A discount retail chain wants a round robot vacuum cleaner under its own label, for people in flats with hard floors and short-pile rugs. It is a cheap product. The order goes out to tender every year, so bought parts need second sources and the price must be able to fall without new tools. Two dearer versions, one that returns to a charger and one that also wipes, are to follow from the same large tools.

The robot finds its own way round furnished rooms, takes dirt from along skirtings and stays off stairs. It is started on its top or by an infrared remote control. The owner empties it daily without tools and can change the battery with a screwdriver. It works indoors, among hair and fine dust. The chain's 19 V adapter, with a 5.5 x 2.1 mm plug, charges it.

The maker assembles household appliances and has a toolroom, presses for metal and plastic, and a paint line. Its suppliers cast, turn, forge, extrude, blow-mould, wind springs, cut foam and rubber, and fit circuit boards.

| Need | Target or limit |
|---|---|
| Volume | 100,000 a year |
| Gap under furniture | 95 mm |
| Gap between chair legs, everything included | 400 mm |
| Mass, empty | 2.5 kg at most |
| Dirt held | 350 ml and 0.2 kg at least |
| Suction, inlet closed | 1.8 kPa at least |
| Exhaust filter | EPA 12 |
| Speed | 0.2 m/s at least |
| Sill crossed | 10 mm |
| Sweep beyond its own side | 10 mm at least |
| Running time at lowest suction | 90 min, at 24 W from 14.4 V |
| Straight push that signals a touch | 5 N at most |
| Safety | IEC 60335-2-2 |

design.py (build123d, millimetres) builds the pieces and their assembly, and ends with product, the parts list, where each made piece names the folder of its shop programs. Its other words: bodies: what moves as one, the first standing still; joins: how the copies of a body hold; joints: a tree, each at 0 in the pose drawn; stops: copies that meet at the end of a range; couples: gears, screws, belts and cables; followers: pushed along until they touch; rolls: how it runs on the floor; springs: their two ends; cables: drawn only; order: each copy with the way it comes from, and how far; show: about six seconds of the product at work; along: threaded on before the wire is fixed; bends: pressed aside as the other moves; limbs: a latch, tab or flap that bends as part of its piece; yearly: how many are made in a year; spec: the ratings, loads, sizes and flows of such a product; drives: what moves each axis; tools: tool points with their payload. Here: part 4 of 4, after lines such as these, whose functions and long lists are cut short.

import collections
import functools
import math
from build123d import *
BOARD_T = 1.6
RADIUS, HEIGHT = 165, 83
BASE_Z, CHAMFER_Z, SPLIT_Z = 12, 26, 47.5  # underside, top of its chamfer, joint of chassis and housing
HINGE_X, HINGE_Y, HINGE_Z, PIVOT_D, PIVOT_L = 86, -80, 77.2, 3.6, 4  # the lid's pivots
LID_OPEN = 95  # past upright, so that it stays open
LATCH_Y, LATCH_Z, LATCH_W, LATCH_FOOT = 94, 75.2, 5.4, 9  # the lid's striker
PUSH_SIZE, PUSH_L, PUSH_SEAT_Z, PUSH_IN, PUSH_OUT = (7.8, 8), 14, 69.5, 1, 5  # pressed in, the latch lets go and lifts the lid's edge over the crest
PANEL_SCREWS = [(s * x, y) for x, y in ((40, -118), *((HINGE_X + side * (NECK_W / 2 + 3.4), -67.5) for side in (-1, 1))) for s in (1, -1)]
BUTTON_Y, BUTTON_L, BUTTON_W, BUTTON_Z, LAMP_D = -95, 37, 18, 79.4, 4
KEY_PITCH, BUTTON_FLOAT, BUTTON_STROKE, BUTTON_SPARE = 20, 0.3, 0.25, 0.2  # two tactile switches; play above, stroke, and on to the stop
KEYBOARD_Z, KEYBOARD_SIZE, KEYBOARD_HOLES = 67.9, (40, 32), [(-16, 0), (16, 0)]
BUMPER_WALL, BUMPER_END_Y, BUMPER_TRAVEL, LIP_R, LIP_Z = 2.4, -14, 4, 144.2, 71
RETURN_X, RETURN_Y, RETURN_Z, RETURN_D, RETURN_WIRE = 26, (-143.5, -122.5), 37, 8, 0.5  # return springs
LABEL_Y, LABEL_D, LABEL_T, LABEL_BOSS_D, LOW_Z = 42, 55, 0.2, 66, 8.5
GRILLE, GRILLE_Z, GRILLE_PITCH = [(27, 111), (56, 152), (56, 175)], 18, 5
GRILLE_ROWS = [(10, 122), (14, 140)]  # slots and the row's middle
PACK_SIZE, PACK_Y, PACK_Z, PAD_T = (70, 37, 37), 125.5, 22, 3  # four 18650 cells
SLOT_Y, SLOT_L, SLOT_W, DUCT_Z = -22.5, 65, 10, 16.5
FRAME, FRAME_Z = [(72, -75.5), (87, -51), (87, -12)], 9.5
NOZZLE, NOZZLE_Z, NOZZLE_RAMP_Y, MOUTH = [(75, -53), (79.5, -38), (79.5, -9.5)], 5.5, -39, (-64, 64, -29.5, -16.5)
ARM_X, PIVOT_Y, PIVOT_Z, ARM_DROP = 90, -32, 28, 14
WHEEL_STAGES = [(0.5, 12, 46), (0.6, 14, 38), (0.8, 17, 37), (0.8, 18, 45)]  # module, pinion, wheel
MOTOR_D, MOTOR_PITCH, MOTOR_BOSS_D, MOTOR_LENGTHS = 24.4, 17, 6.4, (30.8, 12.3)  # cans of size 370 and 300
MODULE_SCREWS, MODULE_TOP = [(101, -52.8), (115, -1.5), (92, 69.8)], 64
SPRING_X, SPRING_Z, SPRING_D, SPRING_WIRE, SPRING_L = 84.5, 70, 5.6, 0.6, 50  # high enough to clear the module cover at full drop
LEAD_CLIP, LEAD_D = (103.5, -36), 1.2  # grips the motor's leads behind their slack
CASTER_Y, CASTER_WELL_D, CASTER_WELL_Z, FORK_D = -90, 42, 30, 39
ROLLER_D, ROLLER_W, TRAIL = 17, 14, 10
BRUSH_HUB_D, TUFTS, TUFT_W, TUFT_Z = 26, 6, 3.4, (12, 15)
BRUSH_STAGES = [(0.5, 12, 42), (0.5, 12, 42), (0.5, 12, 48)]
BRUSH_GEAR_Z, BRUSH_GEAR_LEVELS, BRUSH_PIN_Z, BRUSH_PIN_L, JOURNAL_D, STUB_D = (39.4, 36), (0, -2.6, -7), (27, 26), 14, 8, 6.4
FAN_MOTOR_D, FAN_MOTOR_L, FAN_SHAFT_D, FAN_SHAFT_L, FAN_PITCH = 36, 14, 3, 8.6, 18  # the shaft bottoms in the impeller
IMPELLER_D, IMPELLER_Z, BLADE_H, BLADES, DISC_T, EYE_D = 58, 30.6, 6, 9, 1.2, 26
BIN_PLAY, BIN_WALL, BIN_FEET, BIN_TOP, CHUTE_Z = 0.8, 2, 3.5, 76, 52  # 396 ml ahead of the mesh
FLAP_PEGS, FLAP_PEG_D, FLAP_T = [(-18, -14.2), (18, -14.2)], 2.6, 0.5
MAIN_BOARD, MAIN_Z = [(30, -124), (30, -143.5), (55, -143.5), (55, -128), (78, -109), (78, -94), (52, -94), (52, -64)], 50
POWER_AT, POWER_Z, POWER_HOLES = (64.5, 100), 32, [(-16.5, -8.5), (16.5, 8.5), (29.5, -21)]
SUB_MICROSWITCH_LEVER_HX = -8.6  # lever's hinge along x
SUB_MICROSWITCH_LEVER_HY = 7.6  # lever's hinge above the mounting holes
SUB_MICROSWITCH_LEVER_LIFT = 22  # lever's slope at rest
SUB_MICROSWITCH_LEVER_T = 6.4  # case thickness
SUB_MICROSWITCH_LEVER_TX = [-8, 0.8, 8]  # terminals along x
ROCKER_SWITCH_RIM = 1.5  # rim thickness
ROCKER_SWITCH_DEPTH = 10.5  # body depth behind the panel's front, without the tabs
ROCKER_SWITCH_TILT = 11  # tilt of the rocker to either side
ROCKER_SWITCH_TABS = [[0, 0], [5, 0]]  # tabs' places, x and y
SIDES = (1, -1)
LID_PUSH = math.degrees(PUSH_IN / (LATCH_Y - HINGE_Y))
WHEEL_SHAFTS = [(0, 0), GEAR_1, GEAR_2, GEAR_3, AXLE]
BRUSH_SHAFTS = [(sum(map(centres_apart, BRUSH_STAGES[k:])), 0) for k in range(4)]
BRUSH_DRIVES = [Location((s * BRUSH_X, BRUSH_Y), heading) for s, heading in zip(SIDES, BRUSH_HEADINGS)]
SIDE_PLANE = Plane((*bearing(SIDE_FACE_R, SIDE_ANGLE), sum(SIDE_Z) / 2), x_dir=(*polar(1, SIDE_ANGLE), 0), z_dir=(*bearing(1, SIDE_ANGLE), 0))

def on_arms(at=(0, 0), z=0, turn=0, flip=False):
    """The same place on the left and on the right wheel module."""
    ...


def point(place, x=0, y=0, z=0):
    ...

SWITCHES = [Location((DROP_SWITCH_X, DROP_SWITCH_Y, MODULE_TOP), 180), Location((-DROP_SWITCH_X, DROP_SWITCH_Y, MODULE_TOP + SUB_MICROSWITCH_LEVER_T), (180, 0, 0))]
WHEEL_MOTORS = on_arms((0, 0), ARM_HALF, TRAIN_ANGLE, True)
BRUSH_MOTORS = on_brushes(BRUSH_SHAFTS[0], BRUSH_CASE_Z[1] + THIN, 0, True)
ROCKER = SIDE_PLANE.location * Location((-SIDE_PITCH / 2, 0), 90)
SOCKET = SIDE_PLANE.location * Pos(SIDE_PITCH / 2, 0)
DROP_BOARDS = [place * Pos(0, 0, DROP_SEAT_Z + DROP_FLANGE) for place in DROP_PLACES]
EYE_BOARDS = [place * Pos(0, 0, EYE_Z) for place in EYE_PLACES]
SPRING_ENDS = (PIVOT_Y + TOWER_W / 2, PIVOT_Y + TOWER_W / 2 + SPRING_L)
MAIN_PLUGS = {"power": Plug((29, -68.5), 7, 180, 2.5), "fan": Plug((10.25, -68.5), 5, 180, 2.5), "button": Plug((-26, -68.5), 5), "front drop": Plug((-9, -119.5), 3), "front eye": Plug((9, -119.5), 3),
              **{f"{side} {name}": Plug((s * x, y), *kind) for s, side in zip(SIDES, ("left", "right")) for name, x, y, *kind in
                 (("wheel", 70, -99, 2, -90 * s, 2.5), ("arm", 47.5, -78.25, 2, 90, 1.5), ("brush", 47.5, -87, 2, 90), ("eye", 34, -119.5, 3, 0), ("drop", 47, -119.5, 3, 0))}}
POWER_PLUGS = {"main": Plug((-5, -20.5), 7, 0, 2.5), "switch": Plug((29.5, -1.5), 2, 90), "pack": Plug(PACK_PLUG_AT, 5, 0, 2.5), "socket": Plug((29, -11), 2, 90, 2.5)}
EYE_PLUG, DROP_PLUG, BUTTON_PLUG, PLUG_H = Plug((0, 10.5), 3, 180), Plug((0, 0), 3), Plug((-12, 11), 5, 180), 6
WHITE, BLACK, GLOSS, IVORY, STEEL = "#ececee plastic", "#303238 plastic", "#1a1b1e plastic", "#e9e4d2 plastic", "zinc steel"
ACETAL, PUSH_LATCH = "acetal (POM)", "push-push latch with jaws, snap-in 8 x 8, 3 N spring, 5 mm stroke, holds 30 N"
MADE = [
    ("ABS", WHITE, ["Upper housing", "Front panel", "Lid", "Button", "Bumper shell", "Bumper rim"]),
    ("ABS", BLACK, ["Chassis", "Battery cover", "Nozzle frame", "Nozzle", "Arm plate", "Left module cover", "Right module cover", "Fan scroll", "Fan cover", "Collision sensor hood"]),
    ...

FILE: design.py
STANDARD = {
    "TAPPING 2.9x9.5": ["Housing screw", "Battery cover screw"],
    "TAPPING 2.2x6.5": ["Panel screw", "Latch screw", "Gear case screw", "Button board screw", "Arm plate screw", "Drop sensor screw", "Main board screw", "Power board screw"],
    "TAPPING 2.2x9.5": ["Rim screw", "Module screw", "Brush case screw", "Fan screw"],
    "TAPPING 2.2x13": ["Microswitch screw"], "TAPPING 2.2x16": ["Collision sensor screw"],
    "ISO7045 M3x5": ["Wheel motor screw"], "ISO7045 M2x4": ["Brush motor screw", "Fan motor screw"],  # locked by a dry nylon patch
    "ISO2338 2x14": ["Brush gear pin"], "ISO2338 2x16": ["Short gear pin"], "ISO2338 2x18": ["Long gear pin"],
    "ISO2338 2x20": ["Roller pin"], "ISO4035 M8x1": ["Socket nut"], "JACK 5.5x2.1": ["Charging socket"],
}


def bought(name, material, finish, grams, **more):
    return {"bought": name, "material": material, "finish": finish, "grams": grams, **more}


def motor(title, name, grams, pitch, thread, lead):
    holes = [{"male": False, "d": thread, "pitch": lead, "from": [0, s * pitch / 2, 0], "to": [0, s * pitch / 2, -4]} for s in SIDES]
    return {title: bought(name, "steel", STEEL, grams, threads=holes), f"{title} shaft": bought(name, "steel", "steel", 0.3)}


def unit(name, *parts):
    return {part: bought(name, *data) for part, *data in parts}


def some(piece, first, count=1):
    return [f"{piece}-{k}" for k in range(first, first + count)]


def share(piece, side, count):
    """The copies of a piece that belong to the left (1) or the right (2) side."""
    return some(piece, (side - 1) * count + 1, count)

def microswitch(k):
    return [f"Microswitch{part}-{k}" for part in ("", " lever", " terminals")]


def put(names, way=(0, 0, 1), travel=70):
    return {"put": [names] if isinstance(names, str) else names, "from": list(way), "travel": travel}


def group(name, first, *steps):
    return {"group": name, "steps": [{"put": [first] if isinstance(first, str) else first}, *steps]}


def hinge(name, on, at, axis, **more):
    return {"name": name, "type": "hinge", "on": on, "moves": name, "at": list(at), "axis": list(axis), **more}


def slide(name, at, axis, travel, **more):
    return {"name": name, "type": "slide", "on": "frame", "moves": name, "at": list(at), "axis": list(axis), "range": [0, travel], **more}


def stop(joint, at, *between):
    return {"joint": joint, "at": at, "between": list(between)}


def gear_train(joints, gears, stages):
    """Each shaft follows the next one, from the motor's to the output's."""
    return [{"follows": joints[k], "drive": joints[k + 1], "ratio": -large / small, "between": gears[k:k + 2]} for k, (_, small, large) in enumerate(stages)]


def lead(d, colour, points, first):
    """A wire through points; its first may lie on a moving body."""
    ways = [(Vector(points[min(k + 1, len(points) - 1)]) - Vector(points[max(k - 1, 0)])).normalized() for k in range(len(points))]
    return {"d": d, "finish": f"{colour} plastic", "through": [[first if k == 0 else "frame", [round(v, 2) for v in p], [round(v, 3) for v in way]] for k, (p, way) in enumerate(zip(points, ways))]}


def pins(board, plug, under=False):
    """For each pin of a plug, the two points at which its wire leaves."""
    heights = [-PLUG_H - out if under else BOARD_T + PLUG_H + out for out in (0, 3)]
    return [[point(board * Location(plug.at, plug.turn), plug.pitch * (k - (plug.pins - 1) / 2), 0, z) for z in heights] for k in range(plug.pins)]


def harness(starts, way, ends, colours, d=1, first="frame"):
    """Wires from terminal to terminal, which lie one above the other along the way."""
    lifts = [(d + 0.1) * (k - (len(colours) - 1) / 2) for k in range(len(colours))]
    return [lead(d, colour, [*start, *((x, y, z + lift) for x, y, z in way), *end[::-1]], first) for start, end, colour, lift in zip(starts, ends, colours, lifts)]


def motor_ends(place, length):
    """Both leads leave their terminals upward."""
    return [[point(place, 0, s * 8, -length - 2.4), point(Pos(0, 0, 3) * place, 0, s * 8, -length - 3.8)] for s in SIDES]


def switch_ends(place):
    return [[point(place, x, out, SUB_MICROSWITCH_LEVER_T / 2) for out in (-9.2, -13)] for x in SUB_MICROSWITCH_LEVER_TX[:2]]


def on_main(name):
    return pins(Pos(0, 0, MAIN_Z), MAIN_PLUGS[name])


def on_power(name):
    return pins(Pos(*POWER_AT, POWER_Z), POWER_PLUGS[name], under=name == "pack")


WHEEL_LEAD = [(135, -31, 44), (128, -25, 56), (114, -22, 64.5), *((LEAD_CLIP[0], LEAD_CLIP[1] + dy, MODULE_TOP + 1.6) for dy in (8, 3, -3, -8)),
              (103, -58, 60), (101, -72, 52), (90, -88, 51), (82, -94, 56), (76, -97, 64)]
PAIR, SENSOR = ("red", "black"), ("red", "yellow", "black")
UP, DOWN, ACROSS = (0, 0, 1), (0, 0, -1), (1, 0, 0)
bodies = {
    "frame": ["Chassis-1"],
    "bumper": ["Bumper shell-1", "Window band-1", "Bumper rim-1", *some("Rim screw", 1, 4)],
    "lid": ["Lid-1", "Lid latch-1", "Latch screw-1"],
    "push latch": ["Push latch plunger-1", *some("Push latch jaw", 1, 2)],
    "button": ["Button-1", "Light guide-1", *some("Tactile switch button", 1, 2)],
    "bin": ["Bin-1", "Bin lid-1", "Bin gasket-1", "Inlet flap-1", "Mesh-1", "Filter-1", "Filter band-1"],
    "fan": ["Fan motor shaft-1", "Impeller-1", "Impeller shroud-1"],
    "caster": ["Caster fork-1", "Caster stem-1", "Roller pin-1"],
    "roller": ["Caster roller-1"],
    "main switch": ["Main switch rocker-1"],
}
joints = [
    slide("bumper", (0, -RADIUS, SPLIT_Z), (0, 1, 0), BUMPER_TRAVEL),  # struck on one side, it yaws by a degree about the far peg
    hinge("lid", "frame", (0, HINGE_Y, HINGE_Z), ACROSS, range=[-LID_PUSH, LID_OPEN], holds_by=["Lid latch-1", "Push latch jaw-1"]),
    slide("push latch", (0, LATCH_Y, PUSH_SEAT_Z), UP, PUSH_OUT, range=[-PUSH_IN, PUSH_OUT], holds_by=["Push latch plunger-1", "Push latch-1"]),
    slide("button", (0, BUTTON_Y, BUTTON_Z), DOWN, BUTTON_STROKE, holds_by=["Tactile switch button-1", "Tactile switch-1"]),  # it rocks onto either key
    slide("bin", (0, 0, BIN_TOP), UP, 62, comes_out=True, holds_by="hand", after={"lid": LID_OPEN}),
    hinge("fan", "frame", (0, LABEL_Y, IMPELLER_Z), UP),
    hinge("caster", "frame", (0, CASTER_Y, CASTER_WELL_Z), UP),
    hinge("roller", "caster", (0, CASTER_Y - TRAIL, ROLLER_D / 2), ACROSS),
    hinge("main switch", "frame", point(ROCKER, z=ROCKER_SWITCH_RIM / 2), Plane(ROCKER).y_dir, range=[0, 2 * ROCKER_SWITCH_TILT], holds_by=["Main switch rocker-1", "Main switch-1"]),
]
joins = [
    ["Window band-1", "Bumper shell-1", "glue"], ["Light guide-1", "Button-1", "glue"],
    *([key, "Button board-1", "solder"] for key in some("Tactile switch", 1, 2)), *([fork, "Main board-1", "solder"] for fork in some("Light barrier", 1, 2)),
    *([key, "Button-1", "rests"] for key in some("Tactile switch button", 1, 2)),  # the button lies on its keys, with play under the panel
    ["Nozzle frame-1", "Chassis-1", "snap"], ["Nozzle-1", "Chassis-1", "snap"], ["Strip-1", "Nozzle-1", "press"], ["Label-1", "Chassis-1", "glue"],
    ["Main switch-1", "Switch panel-1", "snap"], ["Push latch-1", "Upper housing-1", "snap"], ["Battery pad-1", "Battery-1", "glue"],
    ["Caster stem-1", "Caster fork-1", "press"], ["Roller pin-1", "Caster fork-1", "snap"],
    ["Fan cover-1", "Fan scroll-1", "weld"], ["Impeller shroud-1", "Impeller-1", "weld"], ["Impeller-1", "Fan motor shaft-1", "press"],
    *([washer, "Fan scroll-1", "press"] for washer in some("Fan mount", 1, 2)),
    ["Fan seal-1", "Fan cover-1", "glue"], ["Inlet seal-1", "Chassis-1", "glue"], ["Bin gasket-1", "Bin lid-1", "glue"],
    ["Bin lid-1", "Bin-1", "snap"],  # it is unhooked and taken off for emptying
    ["Inlet flap-1", "Bin-1", "press"],  # stretched over the heads of two pegs
]
stops = [
    stop("bumper", 0, "Bumper shell-1", "Upper housing-1"), stop("bumper", BUMPER_TRAVEL, "Bumper shell-1", "Upper housing-1"),
    stop("lid", -LID_PUSH, "Lid-1", "Upper housing-1"), stop("lid", LID_OPEN, "Lid-1", "Front panel-1"), stop("bin", 0, "Bin-1", "Upper housing-1"),
    stop("button", BUTTON_STROKE, "Tactile switch button-1", "Tactile switch-1"),
]
# Fan: 17 W at the shaft; the impeller's tips run at 55 m/s, which gives 2.2 kPa.
drives = [{"joint": "fan", "by": ["Fan motor-1", "Fan motor shaft-1"], "rated": 0.009, "peak": 0.025, "speed": 108000}]
followers = [{"joint": "push latch", "between": ["Push latch plunger-1", "Lid latch-1"], "toward": 1}]
couples, springs, modules = [], [], []

# Rails: pack 14.4 V, 5 A at most (fan 1.6, wheels 2 x 1.1, brushes 2 x 0.42, logic 0.2), by a 5 A fuse, a 35 A MOSFET and paired XH contacts (6 A)
#   to the main board. The main switch works that MOSFET's gate (0.1 mA) and so cuts all drives. 5 V, 0.2 A in pulses, from the main board's regulator.
#   Charging: 19 V, 0.6 A from the socket to the power board's charger U1, which gives 0.5 A and then holds 16.8 V +- 0.75%; it runs only with the main switch on.
# Wheel motors: DRV8870 bridges U3 and U4, which limit them to 1.1 A, plugs "wheel".  Brush motors: MOSFETs Q1 and Q2, plugs "brush"; the right one is poled the other way.
#   The controller reads all four currents, and stops a jammed motor after a second; it takes the wheels' speeds from their back EMF.
# Fan (1.6 A; 4.4 A as it starts, before the other motors): its own driver, plug "fan", whose blue lead sets the speed and stops it when low.
# Arm switches: controller inputs, plugs "arm".  Bumper: light barriers U6 and U7.
# Floor and collision sensors: a pulsed lamp and an analogue input each, plugs "drop" and "eye".  Remote: U5 and U9.  Buttons and lamp: plug "button".
cables = [
    *harness([[(PACK_SIZE[0] / 2, y, 26), (PACK_SIZE[0] / 2 + 3, y, 24)] for y in (121.5, 120, 118.5, 117, 115.5)], [(42, 112, 20)], on_power("pack"),
             ("black", "black", "white", "red", "red"), 1.4),
    *harness(on_power("main"), [(68, 74, 52), (75.4, 62, 55), (75.4, 20, 55), (75.4, -45, 56), (72, -62, 60), (56, -66, 66), (44, -68, 67)], on_main("power"),
             ("black", "black", "white", "green", "blue", "red", "red"), 1.4),
    *harness([[point(ROCKER, x, y, -ROCKER_SWITCH_DEPTH - out) for out in (5.9, 7.5)] for x, y in ROCKER_SWITCH_TABS],
             [(139, 45, 58), (137, 72, 62), (124, 88, 58), (104, 97, 52)], on_power("switch"), ("blue", "blue"), 1.2),
    *harness([[point(SOCKET, x, 0, -out) for out in (12.9, 16)] for x in (0, 2.5)], [(139, 62, 48), (138, 82, 48), (122, 91, 46), (104, 90, 47)], on_power("socket"), PAIR, 1.2),
    *harness([[(x, LABEL_Y + FAN_MOTOR_D / 2 + out, 20) for out in (0, 6)] for x in (2.8, 1.4, 0, -1.4, -2.8)],
             [(-12, 75, 20), (-45, 76, 24), (-66, 73, 44), (-75.4, 60, 56), (-75.4, 20, 58), (-75.4, -45, 60), (-70, -62, 63), (-52, -63, 66), (-10, -64, 66), (2, -67, 66)], on_main("fan"),
             ("red", "red", "black", "black", "blue"), 1.2),
    # 170 long, so that it is plugged in with the top held above the chassis; it then folds down over the main board
    *harness(pins(Pos(0, BUTTON_Y, KEYBOARD_Z), BUTTON_PLUG, under=True), [(0, -89, 58), (22, -88, 61), (36, -97, 63), (22, -106, 61), (-22, -106, 61), (-40, -98, 63), (-36, -82, 64)],
             on_main("button"), ("red", "white", "grey", "green", "black")),
    *harness(pins(DROP_BOARDS[0], DROP_PLUG), [(-10, -125, 37), (-15, -128, 48), (-14, -127, 60)], on_main("front drop"), SENSOR),
    *harness(pins(EYE_BOARDS[0], EYE_PLUG), [(4, -127, 62)], on_main("front eye"), SENSOR),
]

for n, s, side in ((1, 1, "left"), (2, -1, "right")):
    arm, wheel, brush, outward, inward = f"{side} arm", f"{side} wheel", f"{side} brush", (s, 0, 0), (-s, 0, 0)
    outer, inner, cover = (f"{side.title()} {name}-1" for name in ("outer case", "inner case", "module cover"))
    wheel_shafts = [f"{wheel} {name}" for name in ("motor", "gear 1", "gear 2", "gear 3")] + [wheel]
    wheel_gears = [f"{name}-{n}" for name in ("Motor pinion", "First gear", "Second gear", "Third gear", "Axle gear")]
    brush_shafts = [f"{brush} {name}" for name in ("motor", "gear 1", "gear 2")] + [brush]
    brush_gears = [f"Motor pinion-{n + 2}", *share("Brush gear", n, 2), f"Brush shaft-{n}"]
    wheel_pins, brush_pins, tufts = [f"Short gear pin-{n}", *share("Long gear pin", n, 2)], share("Brush gear pin", n, 2), share("Tuft", n, TUFTS)
    inner_bush, outer_bush = share("Bush", n, 2)
    wheel_motor, brush_motor = ([f"{kind} motor-{n}", f"{kind} motor shaft-{n}"] for kind in ("Wheel", "Brush"))

    bodies |= {name: [gear] for name, gear in zip(wheel_shafts + brush_shafts, wheel_gears + brush_gears)}
    bodies[arm] = [outer, inner, wheel_motor[0], inner_bush, outer_bush, *wheel_pins, *share("Wheel motor screw", n, 2), *share("Gear case screw", n, 3)]
    bodies[wheel] += [f"Axle-{n}", f"Wheel hub-{n}", f"Tyre-{n}"]
    bodies[brush] += [f"Brush hub-{n}", f"Brush cap-{n}", *tufts]
    bodies[wheel_shafts[0]].append(wheel_motor[1])
    bodies[brush_shafts[0]].append(brush_motor[1])
    joints += [hinge(arm, "frame", (s * ARM_X, PIVOT_Y, PIVOT_Z), (-1, 0, 0), range=[0, ARM_DROP], lifted=True),
               *(hinge(name, arm, point(on_arms(at)[n - 1]), ACROSS) for name, at in zip(wheel_shafts, WHEEL_SHAFTS)),
               *(hinge(name, "frame", point(BRUSH_DRIVES[n - 1], *at, BRUSH_GEAR_Z[1]), UP) for name, at in zip(brush_shafts, BRUSH_SHAFTS))]
    switch = SWITCHES[n - 1]
    bodies[f"{arm} switch"] = [f"Microswitch lever-{n}"]
    joints.append(hinge(f"{arm} switch", "frame", point(switch, SUB_MICROSWITCH_LEVER_HX, SUB_MICROSWITCH_LEVER_HY, SUB_MICROSWITCH_LEVER_T / 2), (0, 0, -s), range=[0, SUB_MICROSWITCH_LEVER_LIFT - 2]))
    followers.append({"joint": f"{arm} switch", "between": [f"Microswitch lever-{n}", outer], "toward": -1})
    couples += gear_train(wheel_shafts, wheel_gears, WHEEL_STAGES) + gear_train(brush_shafts, brush_gears, BRUSH_STAGES)
    stops += [stop(arm, 0, inner, cover), stop(arm, ARM_DROP, inner, f"Arm plate-{n}")]
    springs += [{"copy": f"Arm spring-{n}", "from": [arm, [s * SPRING_X, SPRING_ENDS[0], SPRING_Z]], "to": ["frame", [s * SPRING_X, SPRING_ENDS[1], SPRING_Z]]},
                {"copy": f"Bumper spring-{n}", "from": ["frame", [s * RETURN_X, RETURN_Y[1], RETURN_Z]], "to": ["bumper", [s * RETURN_X, RETURN_Y[0], RETURN_Z]]}]
    # Wheels: 4 mN m (20 stalled), run at 4100 rpm for 0.27 m/s, through 57:1 at 70%. Brushes: 0.9 mN m (3.5) at 7400 rpm, through 49:1 at 73%.
    drives += [{"joint": wheel, "by": wheel_motor, "rated": 0.16, "peak": 0.8, "speed": 430}, {"joint": brush, "by": brush_motor, "rated": 0.032, "peak": 0.12, "speed": 900}]
    joins += [[a, b, "press"] for a, b in (  # pinions and hub sit on knurls; the axle's gear, the bushes and the pins are also shut in by their cases
        (wheel_gears[0], wheel_motor[1]), (brush_gears[0], brush_motor[1]), (wheel_gears[4], f"Axle-{n}"), (f"Wheel hub-{n}", f"Axle-{n}"),
        (inner_bush, inner), (outer_bush, outer), *((pin, outer) for pin in wheel_pins), *((pin, f"Brush case-{n}") for pin in brush_pins))]
    joins += [[f"Brush hub-{n}", brush_gears[3], "snap"], [f"Tyre-{n}", f"Wheel hub-{n}", "overmould"], [f"Brush cap-{n}", f"Brush hub-{n}", "weld"], *([tuft, f"Brush cap-{n}", "glue"] for tuft in tufts)]
    modules += [
        group(f"{side} axle", f"Axle-{n}", put(wheel_gears[4], inward, 25)),
        group(f"{side} inner half", inner, put(inner_bush, outward, 15)),
        group(f"{side} tyre", f"Wheel hub-{n}", put(f"Tyre-{n}", outward, 30)),  # it is moulded on, not pushed on
        group(f"{side} module", outer, put([outer_bush, *wheel_pins], inward, 20), put(wheel_motor, outward, 25), put(share("Wheel motor screw", n, 2), inward, 20),
              *(put(gear, inward, 25) for gear in wheel_gears[:3]), put(f"@{side} axle", inward, 45), put(wheel_gears[3], inward, 25),
              put(f"@{side} inner half", inward, 25), put(share("Gear case screw", n, 3), inward, 25), put(f"@{side} tyre", outward, 25)),
        put(f"@{side} module"), put(cover), put(share("Module screw", n, 3)), put(microswitch(n), UP, 15), put(f"Microswitch screw-{n}", UP, 20),
        put(f"Arm spring-{n}", UP, 15),
        group(f"{brush} top", f"Brush case cover-{n}", put(brush_motor, UP, 15), put(share("Brush motor screw", n, 2), DOWN, 15), put(brush_gears[0], DOWN, 15)),
        group(f"{brush} drive", f"Brush case-{n}", put(brush_pins, UP, 20), *(put(gear, UP, 30) for gear in brush_gears[:0:-1]), put(f"@{brush} top", UP, 15)),
        put(f"@{brush} drive"), put(share("Brush case screw", n, 3)),
        group(brush, f"Brush cap-{n}", put(tufts, UP, 15), put(f"Brush hub-{n}", UP, 15)),
    ]

    def sided(*points):
        return [(s * x, y, z) for x, y, z in points]

    cables += [
        *harness(motor_ends(WHEEL_MOTORS[n - 1], MOTOR_LENGTHS[0]), sided(*WHEEL_LEAD), on_main(wheel), PAIR, LEAD_D, arm),
        *harness(motor_ends(BRUSH_MOTORS[n - 1], MOTOR_LENGTHS[1]), sided((58, -84, 65)), on_main(brush), PAIR),
        *harness(switch_ends(switch), sided((97, 14, 66.5), (93, 32, 66), (84.5, 39, 66), (76.5, 31, 66), (75.6, -2, 66.5), (75.4, -45, 66.5), (69, -64, 66.8), (55, -73, 67)), on_main(arm), ("blue", "black")),
        *harness(pins(EYE_BOARDS[n], EYE_PLUG), sided((114, -66, 61), (103, -92, 60), (94, -112, 60), (66, -124, 63), (42, -124, 65)), on_main(f"{side} eye"), SENSOR),
        *harness(pins(DROP_BOARDS[n], DROP_PLUG), sided((140, -20, 48), (134, -40, 62), (120, -68, 65), (105, -94, 64), (94, -111, 64), (72, -116, 66), (55, -119, 65)), on_main(f"{side} drop"), SENSOR),
    ]

side_way = tuple(SIDE_PLANE.z_dir)
order = [
    {"put": ["Chassis-1"]},
    put(some("Arm plate", 1, 2), DOWN, 15), put(some("Arm plate screw", 1, 8), DOWN, 15),
    put(some("Drop sensor window", 1, 6)), put(some("Drop sensor board", 1, 3)), put(some("Drop sensor screw", 1, 3)),
    group("caster", "Caster roller-1", put("Roller pin-1", ACROSS, 25), put("Caster fork-1", UP, 20)), put("@caster", DOWN, 30), put("Caster stem-1"),
    put("Nozzle frame-1", DOWN, 15), group("nozzle", "Nozzle-1", put("Strip-1", DOWN, 10)), put("@nozzle", DOWN, 15), put("Inlet seal-1"),
    *modules,
    group("impeller", "Impeller-1", put("Impeller shroud-1", UP, 10)),
    group("fan", "Fan scroll-1", put(["Fan motor-1", "Fan motor shaft-1"], DOWN, 20), put(some("Fan motor screw", 1, 2), UP, 20), put("@impeller", UP, 20), put("Fan cover-1", UP, 10), put("Fan seal-1", UP, 10),
          put(some("Fan mount", 1, 2), DOWN, 10)),
    put("@fan"), put(some("Fan screw", 1, 2), DOWN, 20),
    put(some("Collision sensor board", 1, 3)), put(some("Collision sensor hood", 1, 3)), put(some("Collision sensor screw", 1, 3)), put(some("Bumper spring", 1, 2)),
    group("switch panel", "Switch panel-1", put(["Main switch-1", "Main switch rocker-1"], side_way, 25), put("Charging socket-1", side_way, 25), put("Socket nut-1", [-v for v in side_way], 20)),
    put("@switch panel"), put("Power board-1"), put(some("Power board screw", 1, len(POWER_HOLES))),
    group("main board", "Main board-1", put(some("Light barrier", 1, 2), UP, 10)), put("@main board"), put(some("Main board screw", 1, 4)),
    group("button board", "Button board-1", *(put([f"Tactile switch-{k}", f"Tactile switch button-{k}"], UP, 10) for k in (1, 2))),
    group("button", "Button-1", put("Light guide-1", DOWN, 15)),
    group("bin lid", "Bin lid-1", put("Bin gasket-1", DOWN, 20)),
    group("bin", "Bin-1", put("Inlet flap-1", UP, 35), put(["Filter-1", "Mesh-1", "Filter band-1"], UP, 35), put("@bin lid", UP, 20)),
    group("lid", "Lid-1", put("Lid latch-1", DOWN, 10), put("Latch screw-1", DOWN, 15)),
    group("top", "Upper housing-1", put("@button board", DOWN, 15), put(some("Button board screw", 1, 2), DOWN, 15), put("@bin"),
          put(["Push latch-1", *bodies["push latch"]], UP, 20), put("@lid", UP, 30), put("@button", UP, 15), put("Front panel-1", UP, 15), put(some("Panel screw", 1, len(PANEL_SCREWS)), DOWN, 15)),
    put("@top"), put(some("Housing screw", 1, 6), DOWN),
    group("bumper", "Bumper shell-1", put("Window band-1", (0, -1, 0), 40)), put("@bumper"), put("Bumper rim-1", DOWN, 25), put(some("Rim screw", 1, 4), DOWN, 25),
    group("pack", "Battery-1", put("Battery pad-1", UP, 10)), put("@pack", DOWN), put("Battery cover-1", DOWN, 25), put(some("Battery cover screw", 1, 2), DOWN, 30),
    put("@left brush", DOWN, 25), put("@right brush", DOWN, 25), put("Label-1", DOWN, 10),
]

product = {
    "name": "Robot vacuum cleaner",
    "yearly": 100000,
    "pieces": {
        **{name: {"folder": name.lower().replace(" ", "_"), "material": material, "finish": finish} for material, finish, names in MADE for name in names},
        **{name: {"bought": size, **({"finish": "blackened steel"} if "screw" in name else {})} for size, names in STANDARD.items() for name in names},
        **motor("Wheel motor", "brushed DC motor 370, 12 V, 5000 rpm at 4 mN m, 1.1 A stalled, knurled shaft", 52, MOTOR_PITCH, 3, 0.5),
        **motor("Brush motor", "brushed DC motor 300, 12 V, 7400 rpm at 0.9 mN m, 0.3 A stalled, knurled shaft", 22, MOTOR_PITCH, 2, 0.4),
        **motor("Fan motor", "brushless fan motor with driver and PWM speed input, 14.4 V 22 W, 18000 rpm, 36 x 12.5, knurled shaft", 55, FAN_PITCH, 2, 0.4),
        **unit("long-stroke subminiature microswitch with lever and sliding contact, 20 x 10, 0.1 A, 3.7 overtravel, solder", ("Microswitch", "pbt", "black plastic", 1.3),
               ("Microswitch lever", "stainless steel 301", "stainless steel", 0.15), ("Microswitch terminals", "brass", "silver-plated", 0.28)),
        **unit("tactile switch 6 x 6 x 5, surface mount, 3.5 N", ("Tactile switch", "pa6", "black plastic", 0.25), ("Tactile switch button", "pom", "grey plastic", 0.034)),
        **unit("rectangular rocker switch 15 x 10.5, cut-out 13.5 x 8.5, 1-pole, 3 A", ("Main switch", "pa66", "black plastic", 1.4), ("Main switch rocker", "pa66", "black plastic", 0.5)),
        **unit(PUSH_LATCH, ("Push latch", "pom", "black plastic", 0.9), ("Push latch plunger", "pom", "black plastic", 0.2)),
        "Push latch jaw": bought(PUSH_LATCH, "pom", "black plastic", 0.02, flexible=True),
        "Bush": bought("sintered bronze bush 6 x 10 x 6", "sintered bronze SINT-A50, oil-soaked", "bronze, brass-coloured", 1.99),
        "Light barrier": bought("slotted photointerrupter ITR9608, 5 mm gap", "pbt", "black plastic", 0.6),
        "Battery": bought("lithium-ion battery pack 14.4 V 2600 mAh, four 18650 cells, with protection board and thermistor", "PVC", "#2f74c8 plastic", 200),
        **unit("pleated EPA 12 air filter 132 x 24 x 17 with clip-on nylon mesh and foam band", ("Filter", "paper", "white paper", 15), ("Mesh", "PA6", "grey plastic", 3),
               ("Filter band", "foam", "dark grey foam", 0.5)),
        "Tuft": bought("tuft of nylon bristles 0.2 x 65", "PA6", "#55555a plastic", 0.5, flexible=True),
    },
    "bodies": bodies, "joins": joins, "joints": joints, "stops": stops, "couples": couples, "followers": followers, "springs": springs, "drives": drives,
    "bends": [[jaw, "Lid latch-1"] for jaw in some("Push latch jaw", 1, 2)],
    "limbs": [{"name": "flap", "of": "Inlet flap-1", "box": [[-40, -35, CHUTE_Z - 1], [40, FLAP_PEGS[0][1] - 2, CHUTE_Z + 2]],
               "at": [0, FLAP_PEGS[0][1] - 2, CHUTE_Z + FLAP_T], "axis": [-1, 0, 0], "range": [0, 60]}],
    "rolls": {"along": [0, -1, 0], "wheels": [["left wheel", "Tyre-1"], ["right wheel", "Tyre-2"], ["roller", "Caster roller-1"]]},
    "tools": [{"on": "Nozzle-1", "at": [0, SLOT_Y, NOZZLE_Z], "payload_kg": 0.2}],  # the dirt lies in the bin, straight above the slot
    "cables": cables,
    "order": order,
    "show": [
        {"move": {"main switch": 2 * ROCKER_SWITCH_TILT, "button": BUTTON_STROKE}, "seconds": 0.3},
        {"move": {"button": 0, "roll": 220, "left brush": -540, "right brush": 540, "fan": 2160, "caster": 180}, "seconds": 2, "steady": True},
        {"move": {"bumper": BUMPER_TRAVEL}, "seconds": 0.3},
        {"move": {"bumper": 0, "roll": 0, "left brush": -1080, "right brush": 1080, "fan": 4320, "caster": 0}, "seconds": 2, "steady": True},
        {"move": {"lid": -LID_PUSH}, "seconds": 0.2},
        {"move": {"lid": LID_OPEN}, "seconds": 0.9},
        {"move": {"bin": 62}, "seconds": 0.8},
        {"move": {"bin": 0}, "seconds": 0.6},
        {"move": {"lid": 0}, "seconds": 0.7},
    ],
    "spec": {"grams": 2250, "size": [None, None, HEIGHT], "volts": 14.4, "watts": 24, "run_hours": 1.5,
             "flows": [{"of": "air", "in": [0, SLOT_Y, FRAME_Z], "out": [0, SLOT_Y - 20, CHUTE_Z], "open": {"flap": 60}, "bore": 8},  # nozzle to bin
                       {"of": "air", "in": [0, LABEL_Y, CHUTE_Z], "out": [0, GRILLE_ROWS[1][1] + 3, GRILLE_Z + 3]}]},  # filter to grille
}
